**One-seat autonomous air taxi: product brief**

**Who and why**
- We run transport and inspection services and build our own field equipment. We want to carry one person over traffic or water between prepared pads, without a pilot.
- The product is a battery-electric passenger drone that takes off and lands vertically.
- We will build 3 a year and service them in our own workshop.

**Performance**
- Payload: one person, 150 kg in all.
- Range: 15 km at 90 km/h.
- Endurance: 15 minutes.
- Average power over a flight: up to 95 kW.
- Supply: 89 V nominal, to suit our chargers.
- Empty mass: 250 kg.

**Passenger**
- The cabin stays within 5° of level in normal flight, including acceleration and braking.
- Passengers get in and out without passing blades at body height, and can get out unaided.
- The restraint holds the 150 kg at 9 g forward.

**Safety**
- After the loss of any one motor, the aircraft still lands under control.
- A key switch and a passenger's emergency stop make the aircraft dead on the ground. Neither may drop it out of the air.
- Both are our stock 22 mm units, for panel holes to IEC 60947-5-1.
- No bare live metal in the cabin.

**Size and handling**
- Ready to fly, it fits a bay 5.5 m wide and 3.5 m long, under a 3.5 m door.
- A touchdown at 1 m/s does no damage.
- A damaged propeller is changed in the field with hand tools.

**Environment**
- Flights in dry weather and light wind.
- It may stand outdoors in showers.

# The design

**What has to be lifted**

Fifteen minutes at 95 kW is 23.8 kWh. Four packs of 89 V and 68 Ah give 24.2 kWh and weigh 4 × 32 = 128 kg, half of the 250 kg allowed for the empty aircraft. Adding drives, frame, arms and cables, I count about 305 kg. I size the lift for 455 kg with the payload aboard, and carry the mass as a miss.

**Keeping the cabin level**

A multicopter with fixed rotors leans its passenger whenever it accelerates, so the rotors must tilt and the cabin must not. Motors and gears on two axes at each corner would do it, but that is eight more drives that can fail. Instead, each corner gets a module of four rotors on a free universal joint, which tilts itself by uneven thrust. The rotors stand 595 mm from the joint, 421 mm off each tilt axis. Changing each by 21 N, about 7.5% of its hover thrust, gives 4 × 21 × 0.421 = 35 N m. I estimate friction at 2 N m.

Four rotors also answer the lost motor. The one opposite idles, and a balanced pair remains. With two rotors to a module, the survivor would tip the joint over.

**Where the modules go**

The joints are 3,020 mm apart across the aircraft, which keeps the blade tips at least 40 mm clear of the cabin at any lean. Fore and aft they are 1,400 mm apart. At one height the level discs would overlap by 228 mm, so the rear joints stand 1,330 mm higher. Setting them all low and further apart would also put discs at hip height beside the rear of the cabin.

A side door would lead into the front discs, 0.87 m above the ground. The door is therefore in the tail, between rear discs that are at about 2.2 m when level, with 1.39 m between them in plan.

**Rotors and motors**

On average a rotor carries 455 × 9.81 / 16 = 279 N in hover; a rear one carries about 5% more. Neighbouring shafts are 841 mm apart, so 787 mm propellers leave 54 mm between tips; the next size that I considered, 864 mm, would overlap. Hover needs 11.6 N m at 4,890 rpm. The bought direct-drive motor is rated at 19 N m, and its controller allows 22. A thrust of 450 N needs 19.3 N m, so it is a short-time figure. The packs limit the modules to 1.6 kN in front and 1.8 kN behind: 6.8 kN together, 1.52 times the weight.

The spokes are 6061 tube, 47.6 × 1.6 mm. At 450 N the hub end sees 450 × 0.522 = 235 N m, or 91 MPa. That end is bonded and pinned. The pod end, where little moment is left, is welded. A 6.35 mm saddle there should keep the pod's nodding above the rotors' 103 Hz; that is to be tested.

**The joint**

Two milled 7075 forks hold a hollow steel cross on four 12 mm journals in sealed 6001 bearings. At 1.8 kN each journal of an axis carries 900 N. A rubber ring lands on a conical nylon collar at 30° in every direction, and a bellows keeps rain out. Magnets on two journals give both angles to encoders.

The leads run through the middle of the cross with one turn about each other, so a tilt hardly pulls them. They are gripped above and below.

**Arms and frame**

At the rear socket's mouth, 1.8 kN on a lever of 1.01 m makes 1.82 kN m. In a 50.8 × 2.4 mm tube that is about 430 MPa, far over 6061's 276, so the arms are chrome-moly steel, bent and then hardened. I estimate up to 620 MPa in the rear bends, still to be tested. Welding would soften them, so they are bonded into milled sockets. Each has one cross bolt at the inner end, where the moment is small.

The cabin frame is welded 6061 box tube. Beside a seam it yields at about 110 MPa, and that governs the sections. The shoulder straps pull 5.3 kN on a beam 807 mm above the floor beam. The two bilge posts alone would see 4.28 kN m, or 169 MPa. So a brace on each side runs from the rear arm's stub down to the front one's. It takes about 3.1 kN against a buckling load of 11 kN.

The skin carries only air loads, 383 Pa at 90 km/h. Formed polycarbonate needs just plugs and trimming jigs, which suits three aircraft a year. The canopy has two bonded plies against buckling. Most of the rest is sawn, laser-cut, folded, turned or milled, with nylon powder prints for the awkward shapes. Nothing needs a hard mould.

**Getting out past the seat**

With a tail door, the seat back stands in the way. It is welded to the harness beam, which hinges on one side post and locks to the other with a plunger. The beam lies behind both posts, so the straps pull it against them. It sees about 140 MPa between the straps and 100 beside the seat back's welds. The passenger must open the door before the back can swing, and that means reaching behind the seat.

**Power, and stopping it**

Each pack feeds a common pair of copper bars through its own contactor, so three carry on if one drops out. Each module has a 600 A fuse and two 50 mm² leads inside its arm. The bars are powder-coated, and screw heads and nuts wear silicone caps. The front lugs reach up to 30 mm out of the power cover, where their barrels would be bare, so all ten lugs in the cabin wear shrink sleeves from the caps to the leads.

Key and emergency stop break both 12 V lanes that hold the contactors. In flight that would be fatal. A force sensor above each rear buffer therefore controls a hold that bridges key and stop while its foot carries no weight. Either hold is enough, and neither needs the processor. An open contact in the air commands a landing, and the power drops at touchdown. Only the ground crew's guarded radio stop cuts at any time. With someone aboard, belted or not, it must do no more in flight than command a landing, a miss as yet: how to tell that someone is aboard, and how to cut an overturned aircraft then, has to be worked out.

**Standing, building, servicing**

The aircraft stands on its front arms' elbows and a rear foot with two buffers of 40 mm stroke. The mast carries the satellite receiver. Its two stays are ground gear: they come off on ball lock pins, and sensors forbid arming until they do.

The frame is welded first, then the sockets are bonded in. Avionics, floor, packs, bars and seat follow, then sides, roof window and tub. The arms go in with their leads, then tail, foot, door and canopy. Joints, and hubs with their spokes and motors, are built on the bench and fitted next; the hubs' wiring, domes and propellers come last. A propeller comes off with four M4 screws.

**Check against the brief**

The model that follows doesn't have the changes that I still call for; they and the buyer's answers must come before its release.

- Payload 150 kg: met in hover by calculation, at 61% of rated motor torque on average and 64% at the rear. The motor's rating is to be tested.
- 15 km at 90 km/h: not shown. Ten minutes at 92 kW and 90 s of hover at 106 kW use 18 of 24.2 kWh, and the packs' resistance 0.6. With the last 20% held back, 0.8 kWh are to spare, too little on estimated powers, which have to be measured. About 12 kg more would use it up; the changes must add less than that, or the packs must grow.
- 15 minutes: missed. Cruise alone would leave 2% of the packs' nominal energy, which is no reserve, and pure hover would empty them in 13.2 minutes. So the controller accepts no flight that would use the last 20%. The other 19.4 kWh cover the 18.6 of the 15 km flight, and last 12.0 minutes with 90 s of hover, or 10.5 in hover alone. Will the buyer accept shorter flights, or larger, heavier packs? For those, room must still be found between seat and braces.
- Average power: not shown. I estimate 94 kW over the 15 km flight, but only as drawn. About 4 kg more takes it to 95, and I expect the stronger frame to add more than that, a miss: mass must come off, or the buyer allow more power. A flight spent hovering takes 106 kW, a miss.
- 89 V supply: met, by 24 cells of 3.7 V in series.
- Empty mass 250 kg: missed, about 305 kg. The packs alone take 128 kg: will the buyer accept 305 and what the changes add, and 106 kW or more in hover?
- Cabin within 5°: to be tested.
- Boarding clear of blades: met only with the rear modules level. Parked, they lean, and at the 30° stop a blade tip can hang at about 1.7 m beside the way in, a miss. Centring springs must stand the rear modules level when the rotors stop; their strength and their cost in tilt control have to be worked out. Getting out unaided: missed, because of the reach to the latch. A guarded pull at the seat must work the latch, and a spring open the door; how the pull crosses to the door, and how strong the spring must be, have to be worked out.
- 9 g restraint: missed. The beam holds on paper. The lap belt's 7.9 kN, through seat sides and tray, has yet to be worked out. If packs, arms and modules are stopped at 9 g too, I expect the frame to yield, so its sections have to be worked out anew for that load, at more mass, and then tested.
- One motor lost: to be tested. A rearmost motor is the marginal case; I estimate cabin swings up to 25° and an immediate landing. About the remaining pair's line only the idling rotor can tilt the module, and only one way; how to control that has to be worked out. There is no parachute and no second flight computer. A second computer must be added, and to each module a second controller, since the failure of its one board would stop all four rotors, a miss. How each pair shares sensors and speed controllers, and which one gives way, has to be worked out. The landing with a motor out must be shown with ballast before anyone boards.
- Key and stop: met in the circuit's logic while both foot sensors work, to be tested on the aircraft. A broken sensor lead reads as no weight and keeps the aircraft live on the ground, a miss: how to detect that, without a cut in the air, has to be worked out. Both fit the 22.5 mm notched hole.
- No bare live metal: missed. Coating, still to be tested, covers the bars, caps the screws and nuts, and sleeves the lugs. The gap left between a cap's round skirt and a sleeve is about 2 mm at most, too narrow for a finger but not for a wire, so the sleeves must lap the skirts.
- Bay and door: met, at most about 4.72 m wide, 3.20 m long and 3.10 m high, against 5.5, 3.5 and 3.5.
- Touchdown at 1 m/s: missed in front, to be tested behind. The rear half brings about 200 J, against 280 J if the buffers were linear. The front elbows have no buffers, only the spring of their arms. On that alone each takes about 10 kN, which makes about 160 MPa at its stub's weld, against 110. They need buffers, still to be sized. The belly clears the floor by only about 40 mm, so a much harder landing touches it.
- Propeller change: met, with a 3 mm key for the four screws, and a step at the rear.
- Light wind: control is to be tested. Range is missed: a headwind of about 4 km/h uses up the 0.8 kWh to spare, so this too calls for larger packs or shorter flights.
- Showers: to be tested. The nose inlet and the openings round the foot posts stay open.

design.py (build123d, millimetres) builds the pieces and their assembly, and ends with product, the parts list, where each made piece names the folder of its shop programs. Its other words: bodies: what moves as one, the first standing still; joins: how the copies of a body hold; joints: a tree, each at 0 in the pose drawn; stops: copies that meet at the end of a range; cables: drawn only; order: each copy with the way it comes from, and how far; show: about six seconds of the product at work; slings: cloth or cord fast to two bodies; carries: the load of its use; yearly: how many are made in a year; spec: the ratings, loads, sizes and flows of such a product; drives: what moves each axis; tools: tool points with their payload; balances: it walks, flies, swims or balances. Part 1 of 4:

FILE: design.py
"""One-seat air taxi: a cabin hung from four quadrotor modules on passive universal joints. The nose points to -y; left is +x."""

import copy
import functools
import itertools
import math
from collections import namedtuple

from build123d import *


# ---- Axes
JOINT_X = 1510
FRONT_JOINT = Vector(JOINT_X, -680, 635)
REAR_JOINT = Vector(JOINT_X, 720, 1965)
TILT = 30  # from level, in every direction
PARKED = {"front left": (17, -15), "front right": (18, -19), "rear left": (-21, 6), "rear right": (-21, -6)}  # pitch, roll
ROTOR_R = 595
SPOKE_ANGLES = (45, 135, 225, 315)
BLADE_ANGLES = (45, 30, 70, 100, 40, 125, 105, 135, 75, 125, 120, 145, 140, 70, 30, 105)
DOOR_SWING = 100

# ---- Cabin skin, laid out on the sill plane, which rises from the nose
NOSE, SILL_RISE = (0, -1000, 595), 7.5
CABIN_ROWS = [  # station, half width, keel under the sill, crown over it
    (0, 17, 19, 20), (8, 70, 79, 84), (30, 133, 149, 160), (75, 207, 232, 250), (150, 288, 321, 364), (250, 365, 407, 474), (400, 447, 501, 594),
    (575, 515, 581, 697), (775, 568, 646, 785), (1000, 605, 693, 857), (1250, 622, 715, 913), (1500, 611, 703, 947), (1800, 548, 647, 954), (2170, 396, 518, 918)]
FULLNESS = (2.75, 3.45)  # under and over the sill; 2 is an ellipse
DRAFT, TUMBLEHOME = 2.5, 0.06  # both halves lean in from the sill, and the upper one narrows further
STRAKES = (-100, 60, 200, 380, 560, 740, 900, 1060, 1220, 1400, 1560, 1680, 2300)  # stations that divide the surface into fair patches
SKIN, BOND, LAP, SEAM = 1, 0.2, 22, 1
PANEL_T, DOOR_BOND = 1.2, 0.12
OUTER_PLY = -SKIN - BOND  # the canopy buckles at over twice the air pressure of 90 km/h; two bonded plies for one thick forming
TAIL_SCARF = (0.35, 3)  # the tail's rim thins toward its trim line
TAIL_STRAKES = (-700, -150, 150, 700), (-900, -530, -300, -60, *range(20, 760, 60), 830, 1100)
LINER = SKIN + BOND  # depth of the panels that lap inside the others
STRAP_DEPTH = LINER + PANEL_T + BOND
PILLAR_FOOT, PILLAR_RAKE, BROW, BAND = 915, 50, 1320, 1715
ROOF_HALF, ROOF_FRONT = 450, 1120
NOTCH_D, NOTCH_STATION = 200, 1262
TAIL_Y, VISOR_Z, VISOR_RAKE, VISOR_R, TAIL_EDGE_R = 825, 1610, 42, 40, 22
ARM_HOLE, MAST_HOLE, SENSOR_HOLE, KEY_HOLE = 54, 33, 32, 26
NOSE_LOOP = (90, 32)
NOSE_NOTCH, POST_HOLE = (110, 40), 60  # the cabin's air comes in at the nose and leaves round the foot posts
FAN, FAN_PITCH, FAN_BORE, FAN_HUB, FAN_STATION, DUCT_WALL = (60, 60, 25), 50, 57, 31, 64, 2
SWITCH_HOLE, SWITCH_NOTCH, LATCH_FLATS = 22.5, (3.2, 24.1), 20.1  # IEC 60947-5-1 panel hole, and the flats of a quarter-turn latch's
SILL_T, SILL_W, SILL_END = 20, 18, 865
COLLAR_D, COLLAR_NECK, COLLAR_DEPTH, COLLAR_CIRCLE, COLLAR_SCREWS = 172, 116, 38, 150, 12
COLLAR_WALL = 4
SWITCH_Y, SWITCH_Z = 718, 1087
KEY_BRACKET, KEY_PANEL, BRACKET_WALL, SWITCH_THREAD, SWITCH_COUPLING = (50, 36), 6, 4, 14, (13, 13, 18)

# ---- Door
DOOR_Z = 885
DOOR_OUTLINE = [(0, 245), (280, 280), (432, 565), (507, DOOR_Z), (440, 1235), (280, 1550), (0, 1588)]  # half: arc middles and corners in turn
DOOR_CORNER_R = (170, 130, 230)
DOOR_GAP, DOOR_DEPTH, DOOR_WALL, DOOR_EDGE_R, DOOR_RIM = 7, 35, 1.75, 30, 70
FRAME_SLOT, FRAME_SLOT_INSET, FRAME_SLOT_PITCH, FRAME_SLOTS = (100, 40), 30, 113, (0, 1, 2, 3, 4, 5, 11, 12, 13)  # counted from the top; none at struts and sill
SEAL_INSET, SEAL_W, SEAL_T = 53, 12, 10
LATCH_X, LATCH_Z, RECESS, LATCH_WING = 390, 900, (84, 134, 16), 72
HINGE_X, HINGE_PITCH, HINGE_L, HINGE_W, HINGE_T, HINGE_SCREW = -515, 200, 80, 57, 3, (47, 24)
DOOR_SWITCH = (458, 740)

# ---- Arms: chrome-moly tube
ARM_D, ARM_BEND_R, ARM_SLEEVE = 50.8, 127, (62, 40)
ARM_WALL, ARM_IN = {"front": 2.8, "rear": 2.4}, 155  # sized for the bends at full thrust
FRONT_ROOT, FRONT_SPLAY, FRONT_DROOP, FRONT_SHOULDER = Vector(472, -400, 352), 34, 45, 188
FRONT_ELBOW, FRONT_KNEE_Z = (850, -490), 405
REAR_ROOT, REAR_RISE, REAR_SHOULDER, REAR_KNEE_Z = Vector(574, 450, 1208), 10, 165, 1718
ARM_BUSH_L, ARM_BUSH_PROUD = 29, 3

# ---- Leads
MAIN_D, TAP_D, PHASE_D, LINK_D, COIL_D, SIGNAL_D = 13, 8, 5.5, 5, 4, 3  # 50, 16 and 10 mm2 silicone leads; screened cables
ROOT_MAIN, ROOT_LINK = 12.5, (14, 9)  # off the arm's axis, beside the root bolt
GRIP_MAIN, GRIP_SIGNAL, GRIP_T, TWIST_LAY = 7.5, {"link": 9, "pitch": -9, "roll": 14.5}, 4, 96  # off the joint's axis, under and over it
Lug = namedtuple("Lug", "barrel eye hole palm reach drop", defaults=(0,))  # a right-angle lug's barrel drops
MAIN_LUG, CHARGE_LUG = Lug(14, 20, 8.4, 3.5, 42), Lug(8.5, 15, 8.4, 2.5, 34)
HUB_LUG, TAP_LUG = Lug(14, 18, 6.4, 3.5, 19, 24), Lug(8.5, 12, 5.3, 2.5, 12.5, 18)

# ---- Welded frame, sized for the soft metal beside its seams
BEAM, STUB, POST, STRUT = (76.2, 50.8, 3.175), (76.2, 76.2, 6.35), (50.8, 50.8, 1.6), (25.4, 25.4, 2.381)  # box tubes
SIDE_POST, RISER, CROSS_BEAM = (*BEAM[:2], 4.763), (*POST[:2], 4.763), (*STUB[:2], 9.525)  # the same with thicker walls
UPPER_POST, ROOF_BOW = (*BEAM[:2], 2.381), (*BEAM[:2], 1.6)  # and with thinner ones
LIGHTENING = {  # rows of holes clear of the seams: first station, count, diameter in the flat faces, and between them in the other two
    "floor beam": (160, 5, 50, 25), "bilge post": (81, 3, 44, 25), "side post": (265, 4, 44, 25), "upper post": (105, 4, 44, 25), "roof bow": (110, 7, 44, 0),
    "cross beam": (143, 5, 40, 40)}
LIGHTENING_PITCH = 70
FLOOR_Z, RAIL_X, RAIL_FRONT, RAIL_REAR = 258, 235, -400, 725
RING_FOOT_X, RING_X, RING_BILGE_Z, RING_TOP_X, RING_TOP_Z = 300, 470, 470, 320, 1620
FRONT_STUB_L, REAR_STUB_L = 190, 160
SOCKET_W, SOCKET_T, SOCKET_BORE, SOCKET_AT = 63.2, 24, 51.2, (14, 136)
NOSE_RAIL_L, NOSE_RAIL_RISE, FOOTBOARD, FOOTBOARD_T, FOOTBOARD_PITCH = 320, 22, (500, 315), 9, 240
STRUT_X, STRUT_Z = 448, (670, 1090)
BRACE_X = 435  # between the packs and the skin
BOSS_D, BOSS_L = 15.875, BEAM[0] - BEAM[2]
MAST_SPACER = (9.525, 1.6, 7.9)  # diameter, wall, length: it keeps the bolt from crushing the beam
CABLE_HOLE, CABLE_LANE_X, VENT = 40, 203, 5
PLATE, PLATE_R, SHEET, TREAD = 3.04, 4, 1.9, 12  # aluminium sheet, its bend radius, a thinner sheet, and the plywood that is stood on

# ---- Foot
FOOT_W, FOOT_L, FOOT_Y, FOOT_R, SKIRT_T, SKIRT_GAP = 920, 240, 690, 56, 6, 6
PAD, FOOT_POST_D = (120, 120, 8), 31.75
SOLE_HOLE, SOLE_CHAMFER = 11, 0.5
BUFFER_D, BUFFER_H = 100, 80  # 40 of stroke take a landing at 1.3 m/s
FOOT_SENSOR_D, FOOT_SENSOR_H, FOOT_GLAND, FOOT_LEAD_R = 32, 36, (8, 18), 23  # the lead rises between the post and the rim of its hole

# ---- Supply, avionics and seat
TRAY_W, TRAY_Y, TRAY_LIP, TRAY_BOLT_Y = 850, (-285, 405), 30, (-262, 220)
PACK_WINDOW, GEAR_WINDOW = ((135, 250), -65), ((240, 60), 345)  # openings in the tray: size and y
PACK, PACK_X, PACK_Y, PACK_LUG = (175, 440, 205), (90, -90, 313, -313), -15, (-45, 231, 6)
VENT_Y, VENT_D, VENT_WALL = 120, 44.45, 1.6
VENT_DUCTS = {"Inner vent duct": (226, 0), "Outer vent duct": (178, 24)}  # length, and mitre at the belly
PLUS_Z, MINUS_Z, MINUS_X, PACK_DATA, PACK_AUX = 56, 104, 45, (-45, 86), (-25, 86)  # a pack's terminals and sockets, over the tray
TERMINAL_Y, BAR_Y, BAR_W, BAR_T = 220, 288, 24, 3.04
TERMINAL_CAP = (24, 1.5, 0.8)  # skirt, wall, and grip on the head or nut
LUG_SLEEVE = (1, 6)  # wall, and length on the lead
CONTACTOR_PITCH, CONTACTOR_EAR, FUSE_PITCH, FUSE_EAR, EAR_T = 32, 38, 50, 48, 6
FEEDER_X, INLET, INLET_D = {"front": CABLE_LANE_X, "rear": 174}, (240, 365), 40
COVER_T, COVER_R, COVER_HALF, COVER_H, COVER_Y, COVER_FOOT = 0.91, 1.5, 390, 135, (208, 398), 34
TREAD_W, TREAD_Y = 400, (224, 480)
PILLARS, PILLAR_L = [(s * 150, y) for s in (1, -1) for y in (254, 385)], COVER_H - COVER_T / 2
STEP_SIDE, STEP_SLOT, STEP_BOLT_Y = [(270, 430), (270, 480), (420, 480), (320, 795)], (280, 26, 493), (525, 645)
SHELF_W, SHELF_Y = 520, (482, 668)
CABIN_BOARD, CABIN_BOARD_Y, BOARD_T, STANDOFF_H = (204, 110), 572, 1.6, 10
CABIN_BOARD_HOLES = [(x, s * y) for x, y in ((-97, 50), (0, 22), (97, 50)) for s in (1, -1)]
AVIONICS = {"Avionics battery": ((157, 575), (66, 150, 60)), "Radio": ((-157, 545), (66, 70, 24)), "Backup converter": ((-157, 625), (66, 80, 30))}
AVIONICS_EAR, RANGEFINDER_Y = (41, 3), 498
PLUG_ROWS = ({f"{kind} {k}": pins for k, s in ((4, 1), (2, 1), (1, -1), (3, -1)) for kind, pins in (("link", 4), ("pack", 3), ("coil", 3))[::s]},
             {"converter": 2, "key B": 2, "stop B": 2, "radio stop": 2, "radio": 6, "satellite": 4, "right stay": 3, "left stay": 3, "door": 3, "charge": 2,
              "rangefinder": 4, "fan": 2, "stop A": 2, "key A": 2, "battery": 2})  # sockets and their pins, along the cabin board's front and rear edges
FOOT_PLUGS = {"left foot": Vector(95, 12), "right foot": Vector(-95, 12)}  # at its two ends
SEAT_LINE, SEAT_W, SEAT_T, SEAT_R = [(-222, 505), (-195, 548), (230, 508), (254, 605)], 368, PLATE, 30
SEAT_X, SEAT_FLANGE, SEAT_BASE_Y, SEAT_SCREW = 181, 38, (-150, 170), (202, (-125, 30, 150))
BACK_HALF, BACK_SPAN, BACK_FLANGE, BACK_R, BACK_AHEAD = 176, (125, 620), 30, 3, 7
GATE, GATE_Z, GATE_END, GATE_MITRE, GATE_SWING = (50.8, 50.8, 2.381), 1027, 462, 30, 76  # the harness beam swings out through the doorway with the seat's back
GATE_PIN, GATE_LUG_T, GATE_WASHER, GATE_PLAY = (10, 70), 6.35, 2, 0.5
LOCK_X, LOCK_LUG_T, LOCK_PIN, LOCK_TRAVEL, LOCK_THREAD, STOP_BUTTON = 444, 9.53, 10, 8, (16, 1.5, 26), (-80, 503)
CUSHION_W, CUSHION_T, BELT_W, HIP, SHOULDER_X = 340, 50, 46, (340, -30), 70

# ---- Mast and stays
MAST_Y, MAST_D, MAST_WALL, MAST_TOP = 75, 31.75, 1.6, 2900
MAST_SEAL_D, MAST_SEAL_T, MAST_SEAL_GRIP, ROOF_LEAD_Y = 64, 2, 0.4, MAST_Y + 23
STALK_D, STALK_L, MAST_CAP_H = 9.525, 170, 40
STAY_D, STAY_WALL, STAY_PLUG_H, ROD_END_L, ROD_END_OUT = 22.225, 1.6, 16, 42, 28
STAY_MAST_Z, STAY_DROP = (1768, 1727), 138  # left and right at the mast; under the rear joints
CLAMP_H, CLAMP_WALL, CLAMP_SLIT, CLAMP_EAR, CLAMP_PLAY = {MAST_D: 20, ARM_D: 36}, 5, 6.35, 26, 0.2
CLAMP_LUG, CLAMP_LUG_W, BALL_W, STAY_PIN_D = 20, 16, 12, 8
STAY_SENSOR_AT, STAY_AWAY = 13, 1100  # beyond the pin; how far a stay is carried off before a flight

# ---- Universal joint, about its centre
BEARING = (12, 28, 8)  # 6001-2RS
CROSS_W, CROSS_T, CROSS_CORNER, CABLE_BORE = 58, 20, 20, 34
JOURNAL_HEX, JOURNAL_SEAT, JOURNAL_THREAD, JOURNAL_TIP, JOURNAL_M = 14.287, 2, 10, 41, (8, 1)
JOURNAL_D, END_FLOAT = 12.01, 0.15  # 12 m5; play under each cap
BORE_CHAMFER, SEAT_CHAMFER = 1, 0.5
EAR_IN, EAR_OUT, EAR_R = 30, 40, 19
FORK_D, FORK_FLOOR, FORK_BACK = 100, 39.5, 47.5
FORK_CIRCLE, FORK_SCREW_ANGLES, PILOT_D, PILOT_H, PILOT_RECESS = 80, (45, 90, 135, 225, 270, 315), 44, 5, 3.5
STOP_D, STOP_T, BUSH_WALL, BUSH_T = 132, 12, 1.75, 4
STOP_LAND, STOP_ROOM = (54, 63), (60, 14)  # about the tilted module's axis: the radii that the collar bears on; radius and height that it leaves to the encoder
STOP_WALL, STOP_NECK = 4, 13
CAP_T, CAP_R, CAP_HOLE, CAP_SCREW, ENCODER_T = 4.76, 15.5, 20, 14, 6
BOOT_D, BOOT_ROOT, BOOT_FOLDS, BOOT_PLATE_D = 194, 162, 8, 192
BOOT_CUFF, BOOT_CIRCLE, BOOT_SCREWS = 170, 180, 8
BOOT_Z = FORK_BACK + SHEET
HEAD_FLANGE, HEAD_D, HEAD_GRIP, HEAD_BOLT = 9, 64, 42, 24

# ---- Module
HUB_D, HUB_H, HUB_BORE, HUB_RIM_H, HUB_RIM_ID = 146, 59, 50, 10, 128
HUB_POCKET = (26, 37, 58)  # diameter, depth, radius
HUB_FLOOR, HUB_TOP, SPOKE_Z = BOOT_Z + 3, BOOT_Z + HUB_H, BOOT_Z + HUB_H / 2
DOME_H, DOME_WALL = 95, 2
TOWER_R, TOWER_H, DECK_T, BOARD_POST_H, BOARD_CIRCLE, MODULE_BOARD_D = 55, 32, 6, 22, 86, 98
TOWER_SEAT, CHIMNEY = 8, (16, 13, 18)
BUS_R, BUS_GAP, BUS_SCREW, BUS_MAIN, BUS_TAP_R, BUS_TAP_ANGLES = (26.5, 50), 12, (45.5, 22), 36, 34, (35, 65)
BOARD_EYE, BOARD_HOLE, PLUG_R = 20, 3.2, 33
MODULE_PLUGS = {"link": 90, "roll": 0, "pitch": 180, **{f"rotor {k + 1}": a for k, a in enumerate(SPOKE_ANGLES)}}
SPOKE_D, SPOKE_WALL, SPOKE_START, SPOKE_BORE = 47.625, 1.6, 26, 48
POD, POD_Z, POD_H = (63.5, 63.5, 1.6), 27, 137
SADDLE, POD_LEAD_HOLE = (60, 58, 6.35), 36  # it keeps the pod's nodding over the rotors' top speed
MOTOR_PLATE_D, MOTOR_PLATE_T, MOTOR_D, MOTOR_H, MOTOR_CIRCLE = 98, 4.76, 106, 57, 50
STACK_FOOT, STACK_TOP, MOTOR_PLATE_EYE = 12, 46, 34  # the stator's laminations, and the opening under the motor
MOTOR_Z, PROP_SEAT = POD_Z + POD_H + MOTOR_PLATE_T, MOTOR_H + PLATE
ESC, SINK, SINK_BASE, SINK_SCREW_PITCH, LEAD_HOLE_Z = (24, 52, 112), (9, 50, 124), 3, 90, 130
POD_DRAIN_Z, MOTOR_FUSE, TAP_LANE = 15, (18, 14, 44), 9
GROMMET, BEAM_GROMMET = (13, 18, 24), (36, CABLE_HOLE, 48)  # bore, panel hole, lip
PROP_D, PROP_HUB, PROP_CIRCLE, PROP_PILOT, CAMBER = 787, (44, 14), 23, 10, 0.045
BLADE = [(16, 26, 11, 0), (50, 38, 10, 20), (115, 72, 8, 23), (200, 72, 6, 13.5), (305, 58, 4.5, 9), (367, 40, 3, 7.5), (PROP_D / 2, 16, 1.6, 7)]  # radius, chord, thickness, angle


# ======== Shared features

Bore = namedtuple("Bore", "at along d depth tap pitch", defaults=(0, 0))  # tap: the length of a thread of diameter d, coarse unless it has a pitch
Member = namedtuple("Member", "place length section mitres bevels holes")
PITCH = {3: 0.5, 4: 0.7, 5: 0.8, 6: 1, 8: 1.25, 10: 1.5}
X, Y, Z = Vector(1, 0, 0), Vector(0, 1, 0), Vector(0, 0, 1)
ON_BASE = (Align.CENTER, Align.CENTER, Align.MIN)
HANGING = (Align.CENTER, Align.CENTER, Align.MAX)
SIDES = (1, -1)


def sin(degrees):
    return math.sin(math.radians(degrees))


def cos(degrees):
    return math.cos(math.radians(degrees))


def tan(degrees):
    return math.tan(math.radians(degrees))


def polar(radius, angle, z=0):
    return Vector(radius * cos(angle), radius * sin(angle), z)


def sided(v, side):
    return Vector(v.X * side, v.Y, v.Z)


def point(place, *p):
    return (place * Location(Vector(*p))).position


def way(place, *d):
    return point(place, *d) - place.position


def facing(at, z_dir, x_dir=None):
    return Plane(origin=at, x_dir=x_dir, z_dir=z_dir).location


def listed(v):
    return [round(c, 5) for c in v]


def zone(x0, x1, y0, y1, z0, z1):
    return Solid.make_box(abs(x1 - x0), y1 - y0, z1 - z0, Plane((min(x0, x1), y0, z0)))


def drill(holes):
    """Cuts holes in the piece that is being built; a tapped one goes on at its core size."""
    tools = []
    for h in holes:
        axis = Plane(origin=h.at, z_dir=h.along)
        tool = Solid.make_cylinder(h.d / 2, h.tap or h.depth, axis)
        tools.append(tool + Solid.make_cylinder(round(h.d - (h.pitch or PITCH[h.d]), 1) / 2, h.depth, axis) if 0 < h.tap < h.depth else tool)
    if tools:
        add(tools, mode=Mode.SUBTRACT)


def turned(profile):
    """Half the section of a round piece, from (radius, z)."""
    with BuildSketch(Plane.XZ) as half:
        with BuildLine():
            Polyline(*profile, close=True)
        make_face()
    return half.sketch


def folded(plane, line, thickness, radius):
    """The section of a folded sheet, from the corners of its middle line."""
    with BuildSketch(plane) as section:
        with BuildLine():
            FilletPolyline(*line, radius=radius + thickness / 2)
        trace(line_width=thickness)
    return section.sketch


def switch_cutout():
    with BuildSketch() as cutout:
        Circle(SWITCH_HOLE / 2)
        Rectangle(SWITCH_NOTCH[1] - SWITCH_HOLE / 2, SWITCH_NOTCH[0], align=(Align.MIN, Align.CENTER))
    return cutout.sketch


def round_bar(d, length, holes):
    with BuildPart() as bar:
        Cylinder(d / 2, length, align=ON_BASE)
        drill(holes)
    return bar.part


def round_tube(d, wall, length, holes=()):
    with BuildPart() as tube:
        with BuildSketch():
            Circle(d / 2)
            Circle(d / 2 - wall, mode=Mode.SUBTRACT)
        extrude(amount=length)
        drill(holes)
    return tube.part


# ======== Cabin skin

SILL = Pos(NOSE) * Rot(SILL_RISE, 0, 0)
TO_SILL = SILL.inverse()
FRONT_WAY = Vector(cos(FRONT_SPLAY), -sin(FRONT_SPLAY) * cos(FRONT_DROOP), -sin(FRONT_SPLAY) * sin(FRONT_DROOP))
REAR_WAY = Vector(cos(REAR_RISE), 0, sin(REAR_RISE))
ROOTS = {"front": (FRONT_ROOT, FRONT_WAY), "rear": (REAR_ROOT, REAR_WAY)}
DOOR_FRAME_Y = TAIL_Y - LINER - PLATE
DOOR_Y = TAIL_Y + DOOR_GAP
DOOR_FACE_Y = DOOR_Y + PLATE + DOOR_DEPTH
LATCH = facing((LATCH_X, DOOR_FACE_Y - RECESS[2], LATCH_Z), Y, X)
HINGE_SCREWS = [(HINGE_X + HINGE_SCREW[0], DOOR_Z + a * HINGE_PITCH / 2 + b * HINGE_SCREW[1]) for a in SIDES for b in SIDES]


def arch(station, half, high, steps=16):
    """Points and end tangents of half a section, from the left sill to the right; high is negative for the belly."""
    n = 2.1 + (FULLNESS[high > 0] - 2.1) * min(1, half / 450)
    points = []
    for k in range(steps + 1):
        c, s = cos(180 * k / steps), abs(round(sin(180 * k / steps), 9))
        r = (abs(c) ** n + s**n) ** (-1 / n)
        wide = half * (1 - TUMBLEHOME * (high > 0) * (s * r) ** 2) - tan(DRAFT) * abs(high) * s * r
        points.append(Vector(wide * c * r, station, high * s * r))
    return points, [Vector(-tan(DRAFT) * abs(high), 0, up * high) * (math.pi / steps) for up in SIDES]


@functools.cache
def cabin(depth=0):
    """The cabin's body, so far under the outer surface."""
    hoops = []
    for station, half, keel, crown in CABIN_ROWS:
        edges = []
        for high in (-keel, crown):
            points, tangents = arch(station, half, high)
            if depth:
                outside = cabin().faces().filter_by(GeomType.BSPLINE).sort_by(Axis.Z)[high > 0]
                normals = [outside.normal_at(p) for p in points]
                for k in (0, -1):
                    normals[k] = sill_normal(station, points[k].X)
                points = [p - n * depth for p, n in zip(points, normals)]
                if station in (CABIN_ROWS[0][0], CABIN_ROWS[-1][0]):
                    points = [Vector(p.X, station or depth, p.Z) for p in points]
            edges.append(Edge.make_spline(points, tangents, parameters=list(range(len(points))), scale=False))
        hoops.append(Wire(edges))
    return Solid.make_loft(hoops)


@functools.cache
def sill_normal(station, x):
    n = cabin().faces().filter_by(GeomType.BSPLINE)[0].normal_at(Vector(x, station, 0))
    return Vector(n.X, n.Y, 0).normalized()


def strakes(depth):
    """The body's surface in patches, and its rear end."""
    nose, *halves, stern = cabin(depth).faces().sort_by(Axis.Y)
    bays = [zone(-700, 700, a, b, -900, 1100) for a, b in itertools.pairwise(STRAKES)]
    return [nose, *(copy.deepcopy(patch) for half in halves for bay in bays for patch in (half & bay).faces())], stern


@functools.cache
def hull(depth, thickness=SKIN):
    """One thickness of skin all round, from which the panels are cut."""
    (outer, outer_end), (inner, inner_end) = strakes(depth), strakes(depth + thickness)
    return Solid(Shell([*outer, *inner, Face(outer_end.outer_wire(), [inner_end.outer_wire()])]))


def on_skin(start, along):
    """Where a line from inside the cabin leaves the skin, and the normal there, both on the sill plane's axes."""
    axis = Axis(point(TO_SILL, start), way(TO_SILL, along))
    return max(cabin().find_intersection_points(axis), key=lambda hit: hit[0].dot(axis.direction))


def through_skin(start, along, d, reach=30):
    along_sill = way(TO_SILL, along)
    return Bore(on_skin(start, along)[0] + along_sill * reach, -along_sill, d, 2 * reach)


def stub_end(end, side):
    """The mouth of an arm's socket; z points out along the arm."""
    root, out = (sided(v, side) for v in ROOTS[end])
    return facing(root - out * COLLAR_DEPTH, out, Z.cross(out))


@functools.cache
def collar_seats(end, side):
    mouth = stub_end(end, side)
    return [on_skin(point(mouth, polar(COLLAR_CIRCLE / 2, 360 * (k + 0.5) / COLLAR_SCREWS)), way(mouth, Z)) for k in range(COLLAR_SCREWS)]


def root_holes(end, side):
    mouth = stub_end(end, side)
    return [through_skin(mouth.position, way(mouth, Z), ARM_HOLE), *(Bore(p + n, -n, 5.2, 8) for p, n in collar_seats(end, side))]


def tub_holes():
    legs = [through_skin((s * RAIL_X, FOOT_Y, FLOOR_Z), -Z, POST_HOLE) for s in SIDES]
    vents = [through_skin((x, VENT_Y, FLOOR_Z), -Z, math.ceil(VENT_D) + 1) for x in PACK_X]
    return [*root_holes("front", 1), *root_holes("front", -1), *legs, *vents, through_skin((0, RANGEFINDER_Y, FLOOR_Z), -Z, SENSOR_HOLE)]


def roof_holes():
    return [through_skin((0, y, DOOR_Z), Z, d) for y, d in ((MAST_Y, MAST_HOLE), (ROOF_LEAD_Y, 8))]


def key_seat():
    return on_skin((0, SWITCH_Y, SWITCH_Z), X)


def mast_seat():
    return SILL * facing(*on_skin((0, MAST_Y, DOOR_Z), Z), X)


def tail_holes():
    flat = [Bore(point(TO_SILL, x, TAIL_Y + 1, z), way(TO_SILL, -Y), d, 8) for (x, z), d in [*((p, 5.5) for p in HINGE_SCREWS), (DOOR_SWITCH, 9)]]
    p, n = key_seat()
    return [*flat, Bore(p + n * 2, -n, KEY_HOLE, 14)]


def pillar_line(ahead=0):
    """The canopy's rear edge in side view, (station, height), or a line so far ahead of it."""
    foot, brow = PILLAR_FOOT - ahead / sin(PILLAR_RAKE), BROW - ahead
    return [(foot - 60 / tan(PILLAR_RAKE), -60), (brow, (brow - foot) * tan(PILLAR_RAKE)), (brow, 1000)]


def ahead_of_pillar(ahead=0):
    with BuildSketch(Plane.YZ) as front:
        Polygon((-50, -60), *pillar_line(ahead), (-50, 1000), align=None)
    return front.sketch


def nose_notch():
    with BuildSketch() as notch:
        with Locations((0, 6)):
            SlotOverall(NOSE_NOTCH[0], 18)
    return notch.sketch


def make_tub():
    with BuildPart() as tub:
        add(hull(0) & zone(-700, 700, -50, BAND - SEAM / 2, -900, -SEAM / 2))
        extrude(nose_notch(), amount=-NOSE_NOTCH[1], mode=Mode.SUBTRACT)
        drill(tub_holes())
    return tub.part


def canopy_ply(depth):
    with BuildPart() as ply:
        add(hull(depth) & zone(-700, 700, -50, BROW + 50, SEAM / 2, 1100))
        extrude(ahead_of_pillar(), amount=700, both=True, mode=Mode.INTERSECT)
        drill([Bore((0, NOTCH_STATION, 0), Z, NOTCH_D, 1000)])
    return ply.part


def make_canopy():
    return canopy_ply(0)


def make_canopy_outer_ply():
    return canopy_ply(OUTER_PLY)


def make_left_side_panel():
    with BuildPart() as panel:
        add(hull(LINER, PANEL_T) & zone(ROOF_HALF, 700, 800, BAND + LAP, -LAP, 1100))
        extrude(ahead_of_pillar(LAP), amount=700, both=True, mode=Mode.SUBTRACT)
        drill(root_holes("rear", 1))
    return panel.part


def make_right_side_panel():
    return mirror(make_left_side_panel(), Plane.YZ)


def make_roof_window():
    with BuildPart() as window:
        add(hull(LINER, PANEL_T) & zone(SEAM - ROOF_HALF, ROOF_HALF - SEAM, ROOF_FRONT, BAND + LAP, 300, 1100))
        drill(roof_holes())
    return window.part


def make_belly_strap():  # doubles the seam between tub and tail
    with BuildPart() as strap:
        add(hull(LINER, PANEL_T) & zone(-700, 700, BAND - LAP, BAND + LAP, -900, -LAP - SEAM))
    return strap.part


def make_left_roof_strap():  # closes the seam between roof window and side panel
    with BuildPart() as strap:
        add(hull(STRAP_DEPTH, PANEL_T) & zone(ROOF_HALF - LAP, ROOF_HALF + LAP, BROW - LAP, BAND + LAP, 300, 1100))
        extrude(Pos(-1, 1, 1.6) * strap.faces().sort_by(Axis.X)[0], amount=3, dir=X, mode=Mode.SUBTRACT)  # the sharp upper edge is broken
    return strap.part


def make_right_roof_strap():
    return mirror(make_left_roof_strap(), Plane.YZ)


DUCT_ROOF = -SILL_T / 2 - 0.1 - DUCT_WALL
FAN_SEAT = facing((0, FAN_STATION, DUCT_ROOF - FAN[1] / 2), Y, X)
FAN_SCREWS = [(a * FAN_PITCH / 2, b * FAN_PITCH / 2) for a in SIDES for b in SIDES]


def make_nose_duct():  # from the notch to the cabin's fan
    mouth, flange = Plane((0, SILL_W, (DUCT_ROOF - NOSE_NOTCH[1]) / 2), X, Y), Plane(FAN_SEAT).offset(-8)
    with BuildPart() as duct:
        for wall, mode in ((DUCT_WALL, Mode.ADD), (0, Mode.SUBTRACT)):
            with BuildSketch(mouth) as inlet:
                Rectangle(NOSE_NOTCH[0] + 2 * wall, NOSE_NOTCH[1] + DUCT_ROOF + 2 * wall)
            with BuildSketch(flange):
                Rectangle(FAN[0] + 2 * wall, FAN[1] + 2 * wall)
            loft(mode=mode)
            extrude(inlet.sketch, amount=SILL_W, dir=-Y, mode=mode)
        with BuildSketch(flange):
            Rectangle(FAN[0] + 2 * DUCT_WALL, FAN[1] + 2 * DUCT_WALL)
            Circle(FAN_BORE / 2, mode=Mode.SUBTRACT)
            with Locations(*FAN_SCREWS):
                Circle(1.7, mode=Mode.SUBTRACT)
        extrude(amount=8)
        add(cabin(SKIN + 0.1), mode=Mode.INTERSECT)
    return duct.part


def door_outline(y, inset=0):
    """The door's oval on the plane at y, drawn in all round by inset."""
    right = [(-x, z) for x, z in DOOR_OUTLINE[-2:0:-1]]
    ring = DOOR_OUTLINE[1:] + right + DOOR_OUTLINE[:2]
    with BuildSketch(Plane.XZ.offset(-y)) as oval:
        with BuildLine():
            for k in range(0, len(ring) - 1, 2):
                ThreePointArc(*ring[k:k + 3])
        make_face()
        for (_, z), radius in zip(DOOR_OUTLINE[1::2], DOOR_CORNER_R):
            fillet(oval.vertices().filter_by_position(Axis.Y, z - 0.1, z + 0.1), radius)
        if inset:
            offset(amount=-inset)
    return oval.sketch


def tail_body(depth, start):
    """The body behind a station, so far under the outer surface: cut flat for the door, with the visor over it."""
    with BuildPart() as body:
        with BuildSketch(Plane.YZ, mode=Mode.PRIVATE) as side:
            Polygon((300, -100), (TAIL_Y, -100), (TAIL_Y, VISOR_Z), (TAIL_Y + 260 * tan(VISOR_RAKE), VISOR_Z + 260), (300, VISOR_Z + 260), align=None)
            fillet(side.vertices().sort_by_distance((TAIL_Y, VISOR_Z))[0], VISOR_R)
            if depth:
                offset(amount=-depth, kind=Kind.INTERSECTION)
        extrude(side.sketch.moved(TO_SILL), amount=700, both=True)
        add(cabin(depth), mode=Mode.INTERSECT)
        back = [f for f in body.faces() if f.geom_type != GeomType.BSPLINE and f.center().Y > BAND]
        fillet([e for f in back for e in f.edges() if e.geom_type != GeomType.LINE], TAIL_EDGE_R - depth)
        split(bisect_by=Plane.XZ.offset(-start), keep=Keep.BOTTOM)
    return body.part


def tail_strakes(depth, start):
    """That body's surface in patches, and its front end."""
    front, *wall = tail_body(depth, start).faces().sort_by(Axis.Y)
    cells = [zone(*x, BROW, 2200, *z) for x in itertools.pairwise(TAIL_STRAKES[0]) for z in itertools.pairwise(TAIL_STRAKES[1])]
    return [copy.deepcopy(patch) for cell in cells for patch in (Shell(wall) & cell).faces()], front


def make_tail():
    rim = BAND + SEAM / 2
    (outer, shoulder), (inner, inner_rim) = tail_strakes(0, rim + TAIL_SCARF[1]), tail_strakes(SKIN, rim)
    lip = tail_body(TAIL_SCARF[0], rim).faces().sort_by(Axis.Y)[0]
    rails = zip(shoulder.edges().sort_by(Axis.Z), lip.edges().sort_by(Axis.Z))
    scarf = [Face.make_surface_from_curves(*(rail.trim(k / 24, (k + 1) / 24) for rail in pair)) for pair in rails for k in range(24)]
    with BuildPart() as tail:
        add(Solid(Shell([*outer, *inner, *scarf, Face(lip.outer_wire(), [inner_rim.outer_wire()])])))
        extrude(door_outline(TAIL_Y, DOOR_RIM).moved(TO_SILL), amount=5, both=True, mode=Mode.SUBTRACT)
        drill(tail_holes())
    return tail.part


def make_sill_rail():  # doubles the seam between tub and canopy
    plan = (cabin(SKIN + 0.1) & zone(-700, 700, -50, SILL_END, -SILL_T / 2, 100)).faces().filter_by(Plane.XY).sort_by(Axis.Z)[0]
    half = plan.bounding_box().max.X
    with BuildPart() as rail:
        extrude(plan, amount=SILL_T, dir=Z)
        with BuildSketch():
            with BuildLine():
                edge = [Vector(w, s) - sill_normal(s, w) * SILL_W for s, w, *_ in CABIN_ROWS[2:] if s < SILL_END] + [Vector(half - SILL_W, SILL_END + 5)]
                inside = Spline(*[sided(p, -1) for p in edge[::-1]], (0, SILL_W), *edge)
                Line(inside @ 0, inside @ 1)
            make_face()
        extrude(amount=SILL_T, both=True, mode=Mode.SUBTRACT)
    return rail.part


def collar(end, depth):
    """Fills the room between a socket's mouth and the skin, and takes the ring of screws."""
    mouth = TO_SILL * stub_end(end, 1)
    bore = ARM_D / 2 + 0.4
    with BuildPart() as ring:
        pocket = [(COLLAR_CIRCLE / 2 - 6, 70), (COLLAR_CIRCLE / 2 - 6, COLLAR_WALL + 1), (bore + COLLAR_WALL, COLLAR_WALL + 1), (bore + COLLAR_WALL, 70)]
        section = turned([(bore + 1, 0), (COLLAR_NECK / 2, 0), (COLLAR_D / 2, 3), (COLLAR_D / 2, 70), *pocket, (bore, 70), (bore, 1)])
        revolve(section.moved(mouth), Axis(mouth.position, way(mouth, Z)))
        add(cabin(depth + 0.1), mode=Mode.INTERSECT)
        drill([Bore(p, -n, 3.8, 70) for p, n in collar_seats(end, 1)])
    return ring.part


def make_front_left_collar():
    return collar("front", SKIN)


def make_front_right_collar():
    return mirror(make_front_left_collar(), Plane.YZ)


def make_rear_left_collar():
    return collar("rear", LINER + PANEL_T)


def make_rear_right_collar():
    return mirror(make_rear_left_collar(), Plane.YZ)


def sleeve_seat(side):
    """Where a front arm leaves the skin, with x toward the skin's lean, and that lean."""
    mouth = stub_end("front", side)
    (p, n), out = on_skin(mouth.position, way(mouth, Z)), way(mouth, Z)
    normal = way(SILL, n)
    return facing(point(SILL, p) + out * BOND, out, normal - out * normal.dot(out)), normal.get_angle(out)


def make_arm_sleeve():  # covers the gap between a front arm and the tub
    (d, length), bore = ARM_SLEEVE, ARM_D / 2 + BOND
    slope = Plane.XY.rotated((0, sleeve_seat(1)[1], 0))
    with BuildPart() as sleeve:
        revolve(turned([(bore, -10), (d / 2, -10), (d / 2, length - 3), (d / 2 - 3, length), (bore, length)]))
        split(bisect_by=slope)
    return sleeve.part


def make_key_bracket():  # leads a push on the key into the door strut
    seat, strut = SILL * facing(*key_seat()), STRUT_X + STRUT[0] / 2
    with BuildPart() as bracket:
        with Locations(seat):
            Box(*KEY_BRACKET, 120, align=HANGING)
        with Locations(seat * Pos(0, 0, -KEY_PANEL)):
            Box(KEY_BRACKET[0] - 2 * BRACKET_WALL, KEY_BRACKET[1], 120, align=HANGING, mode=Mode.SUBTRACT)
        add(cabin(SKIN + 0.05).moved(SILL), mode=Mode.INTERSECT)
        split(bisect_by=Plane.YZ.offset(strut))
        add(zone(strut, strut + BRACKET_WALL, SWITCH_Y - 70, SWITCH_Y + 20, STRUT_Z[1] - 40, STRUT_Z[1] + STRUT[0] / 2))
        extrude(switch_cutout().moved(seat), amount=-10, mode=Mode.SUBTRACT)
    return bracket.part


def make_mast_seal():  # drawn free: it is stretched over the mast
    bore = MAST_D / 2 - MAST_SEAL_GRIP
    with BuildPart() as seal:
        with BuildSketch():
            Circle(MAST_SEAL_D / 2)
            Ellipse(bore, bore / way(mast_seat(), Z).Z, mode=Mode.SUBTRACT)
            with Locations((0, (ROOF_LEAD_Y - MAST_Y) / way(mast_seat(), Z).Z)):  # for the stay sensors' cables
                SlotCenterToCenter(SIGNAL_D, SIGNAL_D + 0.4, mode=Mode.SUBTRACT)
        extrude(amount=MAST_SEAL_T)
    return seal.part


def door_body(depth, below=0):
    """The door's dish with the handle's recess, so far under its face."""
    with BuildPart() as dish:
        extrude(door_outline(DOOR_Y + PLATE - below, depth - below * tan(5)), amount=DOOR_DEPTH - depth + below, dir=Y, taper=5)
        fillet(dish.faces().sort_by(Axis.Y)[-1].edges(), DOOR_EDGE_R - depth)
        with BuildSketch(Plane((LATCH_X, DOOR_FACE_Y - depth, LATCH_Z), X, -Y)):
            grow = depth * tan(45 - 15 / 2)
            RectangleRounded(RECESS[0] + 2 * grow, RECESS[1] + 2 * grow, 22 + grow)
        extrude(amount=RECESS[2], taper=15, mode=Mode.SUBTRACT)
        floor, face = dish.faces().filter_by(Plane.XZ).sort_by(Axis.Y)[-2:]
        fillet(face.inner_wires()[0].edges(), 10 - depth)
        fillet(dish.faces().filter_by(Plane.XZ).sort_by(Axis.Y)[-2].edges(), 6 + depth)
    return dish.part


def make_door_skin():
    with BuildPart() as skin:
        add(door_body(0, -DOOR_BOND))
        add(door_body(DOOR_WALL, 1), mode=Mode.SUBTRACT)
        extrude(latch_cutout().moved(LATCH), amount=5, both=True, mode=Mode.SUBTRACT)
    return skin.part


def latch_cutout():
    with BuildSketch() as cutout:
        Circle(SWITCH_HOLE / 2)
        Rectangle(LATCH_FLATS, 2 * SWITCH_HOLE, mode=Mode.INTERSECT)
        fillet(cutout.vertices(), 2.5)
    return cutout.sketch


def oval_ring(y, holes=()):
    with BuildPart() as ring:
        extrude(door_outline(y), amount=PLATE, dir=Y)
        extrude(door_outline(y, DOOR_RIM), amount=PLATE, dir=Y, mode=Mode.SUBTRACT)
        drill(holes)
    return ring.part


def hinge_nut_holes(y):
    return [Bore((x, y, z), Y, 6.4, 6) for x, z in HINGE_SCREWS]


def door_frame_holes():
    return [*hinge_nut_holes(DOOR_FRAME_Y), Bore((DOOR_SWITCH[0], DOOR_FRAME_Y, DOOR_SWITCH[1]), Y, 8.2, 6)]


def make_door_ring():
    return oval_ring(DOOR_Y, hinge_nut_holes(DOOR_Y))


def make_door_frame():  # the tail's skin covers its slots, which lie outside the seal
    blank, middle = oval_ring(DOOR_FRAME_Y, door_frame_holes()), door_outline(DOOR_FRAME_Y, FRAME_SLOT_INSET).wire()
    top = middle.param_at_point((0, DOOR_FRAME_Y, DOOR_OUTLINE[-1][1] - FRAME_SLOT_INSET))
    stations = [(top + s * (k + 0.5) * FRAME_SLOT_PITCH / middle.length) % 1 for s in SIDES for k in FRAME_SLOTS]
    with BuildPart() as frame:
        add(blank)
        with BuildSketch(*(Plane(middle @ u, middle % u, Y) for u in stations)):
            SlotOverall(*FRAME_SLOT)
        extrude(amount=PLATE, dir=Y, mode=Mode.SUBTRACT)
    return frame.part


def make_door_seal():  # soft open-cell foam, drawn free: the shut door squeezes it by 30%, at 4 kPa
    with BuildPart() as seal:
        extrude(door_outline(TAIL_Y, SEAL_INSET), amount=SEAL_T, dir=Y)
        extrude(door_outline(TAIL_Y, SEAL_INSET + SEAL_W), amount=SEAL_T, dir=Y, mode=Mode.SUBTRACT)
    return seal.part


# ======== Arms

ARM_TOP = BOOT_Z + HEAD_FLANGE  # under the joint's centre


@functools.cache
def arm_corners(end, side):
    root, out = ROOTS[end]
    start = root - out * (COLLAR_DEPTH + ARM_IN)
    if end == "rear":
        corners = [start, root + out * REAR_SHOULDER, Vector(JOINT_X, REAR_JOINT.Y, REAR_KNEE_Z), REAR_JOINT - Z * ARM_TOP]
    else:
        shoulder, elbow, knee = root + out * FRONT_SHOULDER, Vector(FRONT_ELBOW), Vector(JOINT_X, FRONT_JOINT.Y, FRONT_KNEE_Z)
        for _ in range(5):  # the outside of the elbow's bend stands on the floor
            a, b = (shoulder - elbow).normalized(), (knee - elbow).normalized()
            centre = elbow + (a + b).normalized() * (ARM_BEND_R / sin(a.get_angle(b) / 2))
            elbow -= Z * (centre.Z - ARM_BEND_R * sin(a.cross(b).get_angle(Z)) - ARM_D / 2)
        corners = [start, shoulder, elbow, knee, FRONT_JOINT - Z * ARM_TOP]
    return [sided(c, side) for c in corners]


def socket_places(end, side):
    """The two blocks that carry an arm: z along the arm, x along the cross bolt."""
    mouth = stub_end(end, side)
    out = way(mouth, Z)
    return [facing(mouth.position - out * back, out, X.cross(out)) for back in SOCKET_AT]


def arm_holes(end, side):
    """The arm is bonded at both ends, and drilled only where it has next to no bending moment."""
    root, top = socket_places(end, side)[1], arm_corners(end, side)[-1] - Z * HEAD_BOLT
    return [Bore(point(root, 30, 0, 0), -way(root, X), 8.2, 60), Bore(top + X * 30, -X, 6.4, 60)]

def bent_arm(end, side):
    corners = arm_corners(end, side)
    with BuildPart() as arm:
        with BuildLine() as centre_line:
            FilletPolyline(*corners, radius=ARM_BEND_R)
        with BuildSketch(Plane(corners[0], z_dir=corners[1] - corners[0])):
            Circle(ARM_D / 2)
            Circle(ARM_D / 2 - ARM_WALL[end], mode=Mode.SUBTRACT)
        sweep(path=centre_line.wire())
        drill(arm_holes(end, side))
    return arm.part


def make_front_left_arm():
    return bent_arm("front", 1)


def make_front_right_arm():
    return mirror(make_front_left_arm(), Plane.YZ)


def make_rear_left_arm():
    return bent_arm("rear", 1)


def make_rear_right_arm():
    return mirror(make_rear_left_arm(), Plane.YZ)


def make_arm_bush():  # bedded in sealant, it shuts the arm's root and keeps the leads off the bolt and the tube's edge
    end = SOCKET_AT[1] - ARM_IN
    with BuildPart() as bush:
        with Locations((0, 0, end)):
            Cylinder(ARM_D / 2 - 0.5, ARM_BUSH_PROUD, align=HANGING)
            Cylinder(ARM_D / 2 - max(ARM_WALL.values()) - BOND, ARM_BUSH_L, align=ON_BASE)
        chamfer(bush.edges().sort_by(Axis.Z)[-1], BORE_CHAMFER)
        with GridLocations(0, 2 * ROOT_MAIN, 1, 2):
            Hole(MAIN_D / 2 + BOND)
        with Locations(ROOT_LINK):
            Hole(LINK_D / 2 + BOND)
        drill([Bore((ARM_D / 2, 0, 0), -X, 8.5, ARM_D)])
    return bush.part


def lead_grip(d, *signals):
    with BuildPart() as grip:
        with BuildSketch():
            Circle(d / 2)
            with GridLocations(2 * GRIP_MAIN, 0, 2, 1):
                Circle(MAIN_D / 2, mode=Mode.SUBTRACT)
            for name in signals:
                with Locations((0, GRIP_SIGNAL[name])):
                    Circle((LINK_D if name == "link" else SIGNAL_D) / 2, mode=Mode.SUBTRACT)
        extrude(amount=GRIP_T)
    return grip.part


def make_arm_seal():  # bonded to the leads and into the arm's top, against rain and pull; drawn free
    return lead_grip(ARM_D - 2 * min(ARM_WALL.values()) + 0.2, "link")


def make_lead_grip():  # bonded to the leads and to the hub's floor, so that the joint's movement ends here
    return lead_grip(HUB_BORE - 1, *GRIP_SIGNAL)


SOCKET_HOLES = [Bore((SOCKET_W / 2, 0, 0), -X, 8.2, SOCKET_W + 5)]


def socket_outline():
    with BuildSketch() as outline:
        RectangleRounded(SOCKET_W, SOCKET_W, 12)
    return outline.sketch


def make_arm_socket():  # epoxy, injected at the cross hole, fills the gap round the arm
    with BuildPart() as socket:
        extrude(socket_outline(), amount=SOCKET_T / 2, both=True)
        Hole(SOCKET_BORE / 2)
        chamfer(socket.edges().filter_by(GeomType.CIRCLE).group_by(SortBy.RADIUS)[-1], BORE_CHAMFER)
        drill(SOCKET_HOLES)
    return socket.part


# ======== Welded frame: a ring for the rear arms, a bow for the front ones, and two rails and two braces between

RING_Y, RAIL_Z = REAR_ROOT.Y, FLOOR_Z - BEAM[0] / 2
RING_FACES = (RING_Y - BEAM[1] / 2, RING_Y + BEAM[1] / 2)
RAIL_UNDER = FLOOR_Z - BEAM[0]
BOW = FRONT_ROOT - FRONT_WAY * (COLLAR_DEPTH + FRONT_STUB_L)
BOW_FACE = X.cross(FRONT_WAY).normalized()  # looks back and down
ROOF_BEAM_Z = RING_TOP_Z - (BEAM[0] + POST[0]) / 2
NOSE_RAIL = Pos(0, RAIL_FRONT, FLOOR_Z - BEAM[2]) * Rot(-NOSE_RAIL_RISE, 0, 0) * Pos(0, 0, -STRUT[0] / 2)
NOSE_RAIL_X = RAIL_X - (BEAM[1] - STRUT[1]) / 2 + BEAM[2]  # laps inside the keel rail's wall
FOOTBOARD_PLACE = NOSE_RAIL * Pos(0, FOOTBOARD[1] / 2 - NOSE_RAIL_L, STRUT[0] / 2)
FOOTBOARD_HOLES = [Bore((a * NOSE_RAIL_X, b * FOOTBOARD_PITCH / 2, 0), Z, 5.2, FOOTBOARD_T + 3) for a in SIDES for b in SIDES]
GATE_Y, GATE_TOP, GATE_UNDER = RING_FACES[1] + GATE[0] / 2, GATE_Z + GATE[1] / 2, GATE_Z - GATE[1] / 2


def lightening_holes(section, first, count, flat_d, other_d):
    w, h, _ = section
    stations = [first + k * LIGHTENING_PITCH for k in range(count)]
    return [*(Bore((x, 0, h / 2), -Z, flat_d, h + 2) for x in stations),
            *(Bore((x - LIGHTENING_PITCH / 2, w / 2, 0), -Y, other_d, w + 10) for x in stations[1:] if other_d)]


def member(start, end, flat, section, cuts=(None, None), holes=(), lightened=None):
    """A box tube from start to end with two faces square to flat; cuts: the normals of its end faces. A tube without holes has a vent for welding."""
    start, end = Vector(start), Vector(end)
    place, length = facing(start, flat, end - start), (end - start).length
    back = place.inverse()
    normals = [way(back, n or end - start) for n in cuts]
    own = [Bore(point(back, h.at), way(back, h.along), h.d, h.depth) for h in holes] + (lightening_holes(section, *lightened) if lightened else [])
    mitres, bevels = ([math.degrees(math.atan(-n.dot(across) / n.X)) for n in normals] for across in (Y, Z))
    return Member(place, length, section, mitres, bevels, own or [Bore((length / 2, 0, section[1] / 2), -Z, VENT, 8)])


def mitre(a, b, c):
    return (b - a).normalized() + (c - b).normalized()


def side_brace(side):
    """From the rear stub down to the front one, at the slope of the bow: it holds the ring up against the pull of the shoulder straps."""
    top = Vector(side * BRACE_X, RING_Y - STUB[1] / 2, REAR_ROOT.Z - (REAR_ROOT.X - BRACE_X) * tan(REAR_RISE))
    rising, stub_back = X.cross(BOW_FACE), sided(FRONT_WAY.cross(BOW_FACE), side)
    length = ((top - sided(BOW, side)).dot(stub_back) - STUB[0] / 2) / rising.dot(stub_back)
    return member(top - rising * length, top, X * side, STRUT, (stub_back, Y))


@functools.cache
def members(side=1):
    foot, bilge, top = (Vector(side * x, RING_Y, z) for x, z in ((RING_FOOT_X, RAIL_Z), (RING_X, RING_BILGE_Z), (RING_TOP_X, RING_TOP_Z)))
    rear, front, bow = stub_end("rear", side), stub_end("front", side), sided(BOW, side)
    stub_up = Vector(-side * sin(REAR_RISE), 0, cos(REAR_RISE))
    on_axis = Vector(side * RING_X, RING_Y, REAR_ROOT.Z - (REAR_ROOT.X - RING_X) * tan(REAR_RISE))
    under_stub = on_axis - Z * (STUB[0] / 2 / cos(REAR_RISE))
    over_stub = under_stub + stub_up * STUB[0]
    at_foot, at_bilge, at_top = mitre(sided(foot, 0), foot, bilge), mitre(foot, bilge, under_stub), mitre(over_stub, top, sided(top, 0))
    at_bow = mitre(sided(bow, 0), bow, front.position)
    bow_under = BOW_FACE.cross(X)
    riser = Vector(side * RAIL_X, BOW.Y, BOW.Z) + bow_under * STUB[0] / 2
    x, flat = side * RAIL_X, Y * side
    cross_bolts = {end: [Bore(point(p, 40, 0, 0), -way(p, X), 8.2, 84) for p in socket_places(end, side)] for end in ROOTS}
    tray_bolts, step_bolts = ([hole for y in ys for hole in (Bore((x, y, FLOOR_Z), -Z, 9, 10), Bore((x, y, RAIL_UNDER), Z, 16, 12))] for ys in (TRAY_BOLT_Y, STEP_BOLT_Y))
    cable_holes = [Bore(Vector(s * CABLE_LANE_X, BOW.Y, BOW.Z) + BOW_FACE * 40, -BOW_FACE, CABLE_HOLE, 25) for s in SIDES]
    mast_holes = [Bore((0, MAST_Y, ROOF_BEAM_Z + 27), -Z, 32, 66), Bore((27, MAST_Y, ROOF_BEAM_Z), -X, 6.2, 58)]
    board_screws = [Bore(point(FOOTBOARD_PLACE, h.at), way(NOSE_RAIL, -Z), 4.1, 8) for h in FOOTBOARD_HOLES if h.at[0] * side > 0]
    gate_holes = [Bore((-RING_X, GATE_Y, GATE_TOP), -Z, GATE_PIN[0] + 0.1, GATE[1] + 5), Bore((LOCK_X, GATE_Y, GATE_UNDER), Z, LOCK_PIN + 0.5, 8),
                  *(hole for s in SIDES for hole in (Bore((s * SHOULDER_X, GATE_Y, GATE_TOP), -Z, 8.5, 8), Bore((s * SHOULDER_X, GATE_Y, GATE_UNDER), Z, 21, 12)))]
    return {
        "floor beam": member(sided(foot, -1), foot, flat, BEAM, (sided(at_foot, -1), at_foot), lightened=LIGHTENING["floor beam"]),
        "bilge post": member(foot, bilge, flat, BEAM, (at_foot, at_bilge), lightened=LIGHTENING["bilge post"]),
        "side post": member(bilge, under_stub, flat, SIDE_POST, (at_bilge, stub_up), lightened=LIGHTENING["side post"]),
        "rear stub": member(point(rear, 0, 0, -REAR_STUB_L), rear.position, flat, STUB, holes=cross_bolts["rear"]),
        "upper post": member(over_stub, top, flat, UPPER_POST, (stub_up, at_top), lightened=LIGHTENING["upper post"]),
        "roof bow": member(sided(top, -1), top, flat, ROOF_BOW, (sided(at_top, -1), at_top), lightened=LIGHTENING["roof bow"]),
        "roof beam": member((0, MAST_Y - 35, ROOF_BEAM_Z), (0, RING_FACES[1], ROOF_BEAM_Z), X, POST, holes=mast_holes),
        "cross beam": member(sided(bow, -1), bow, BOW_FACE * side, CROSS_BEAM, (sided(at_bow, -1), at_bow), cable_holes, LIGHTENING["cross beam"]),
        "front stub": member(bow, front.position, BOW_FACE * side, STUB, (at_bow, None), cross_bolts["front"]),
        "left side brace": side_brace(1),
        "right side brace": side_brace(-1),
        "riser": member((x, riser.Y, FLOOR_Z), riser, X, RISER, (None, bow_under)),
        "keel rail": member((x, RAIL_FRONT, RAIL_Z), (x, RING_FACES[0], RAIL_Z), X, BEAM, holes=tray_bolts),
        "tail rail": member((x, RING_FACES[1], RAIL_Z), (x, RAIL_REAR, RAIL_Z), X, BEAM, holes=[*step_bolts, Bore((x, FOOT_Y, RAIL_UNDER), Z, 32, BEAM[0] + 4)]),
        "nose rail": member(*(point(NOSE_RAIL, side * NOSE_RAIL_X, y, 0) for y in (100, -NOSE_RAIL_L)), X, STRUT, holes=board_screws),
        "door strut": member((side * STRUT_X, RING_FACES[1], 0), (side * STRUT_X, DOOR_FRAME_Y, 0), X, STRUT),
        "hinge post": member(*((-STRUT_X, DOOR_FRAME_Y - STRUT[0] / 2, z + s * STRUT[0] / 2) for z, s in zip(STRUT_Z, SIDES)), X, STRUT),
        "harness beam": member((-RING_X - GATE[0] / 2 * tan(GATE_MITRE), GATE_Y, GATE_Z), (GATE_END, GATE_Y, GATE_Z), Z, GATE, (polar(1, GATE_MITRE), None), gate_holes),
    }


def box_tube(name):
    m = members()[name]
    w, h, wall = m.section
    with BuildPart() as tube:
        with BuildSketch(Plane.YZ.offset(-w)):
            Rectangle(w, h)
            Rectangle(w - 2 * wall, h - 2 * wall, mode=Mode.SUBTRACT)
        extrude(amount=m.length + 2 * w)
        for x, across, up, keep in zip((0, m.length), m.mitres, m.bevels, (Keep.TOP, Keep.BOTTOM)):
            split(bisect_by=Plane((x, 0, 0), z_dir=(1, -tan(across), -tan(up))), keep=keep)
        drill(m.holes)
    return tube.part


def make_floor_beam():
    return box_tube("floor beam")


def make_bilge_post():
    return box_tube("bilge post")


def make_side_post():
    return box_tube("side post")


def make_rear_stub():
    return box_tube("rear stub")


def make_upper_post():
    return box_tube("upper post")


def make_roof_bow():
    return box_tube("roof bow")


def make_roof_beam():
    return box_tube("roof beam")


def make_cross_beam():
    return box_tube("cross beam")


def make_front_stub():
    return box_tube("front stub")


def make_left_side_brace():
    return box_tube("left side brace")


def make_right_side_brace():
    return box_tube("right side brace")


def make_riser():
    return box_tube("riser")


def make_keel_rail():
    return box_tube("keel rail")


def make_tail_rail():
    return box_tube("tail rail")


def make_nose_rail():
    return box_tube("nose rail")


def make_door_strut():
    return box_tube("door strut")


def make_hinge_post():
    return box_tube("hinge post")


def make_harness_beam():  # lies behind both side posts, so that the shoulder straps pull it against the frame
    return box_tube("harness beam")


GATE_LUG_HOLES = [Bore((0, 0, 0), Z, GATE_PIN[0], GATE_LUG_T + 4)]
LOCK_LUG_HOLES = [Bore((0, 0, 0), Z, LOCK_THREAD[0], LOCK_LUG_T + 8, LOCK_LUG_T + 4, LOCK_THREAD[1])]


def post_lug(thickness, holes):
    with BuildPart() as lug:
        with BuildSketch() as outline:
            Polygon((-12, -GATE[0] / 2), (36, -GATE[0] / 2), (12, 16), (-17, 16), align=None)
            fillet(outline.vertices().group_by(Axis.Y)[-1], 12)
        extrude(amount=thickness)
        drill(holes)
    return lug.part


def make_gate_lug():
    return post_lug(GATE_LUG_T, GATE_LUG_HOLES)


def make_lock_lug():
    return post_lug(LOCK_LUG_T, LOCK_LUG_HOLES)


BOSS_HOLES = [Bore((0, 0, 0), Z, 8, 24, 19), Bore((0, 0, BOSS_L), -Z, 8, 24, 19)]


def make_rail_boss():  # tapped at both ends, so that tray and floor come out from above
    return round_bar(BOSS_D, BOSS_L, BOSS_HOLES)


def make_mast_spacer():
    return round_tube(*MAST_SPACER)


def make_footboard():
    with BuildPart() as board:
        with BuildSketch():
            RectangleRounded(*FOOTBOARD, 15)
        extrude(amount=FOOTBOARD_T)
        drill(FOOTBOARD_HOLES)
    return board.part


# ======== Rear foot

SOLE_TOP, FEET = PAD[2] + PLATE, [(s * RAIL_X, FOOT_Y) for s in SIDES]
FOOT_POST_Z = SOLE_TOP + BUFFER_H + FOOT_SENSOR_H
FOOT_POST_L = FLOOR_Z - 1 - FOOT_POST_Z
FOOT_POST_HOLES = [Bore((0, 0, 0), Z, 10, 32, 25), Bore((0, 0, FOOT_POST_L), -Z, 20, 80)]
SKIRT_LINE = [(SEAM / 2, FOOT_Y + FOOT_L / 2), (FOOT_W / 2, FOOT_Y + FOOT_L / 2), (FOOT_W / 2, FOOT_Y - FOOT_L / 2), (SEAM / 2, FOOT_Y - FOOT_L / 2)]


def make_foot_post():  # welded into both walls of the tail rail
    return round_bar(FOOT_POST_D, FOOT_POST_L, FOOT_POST_HOLES)
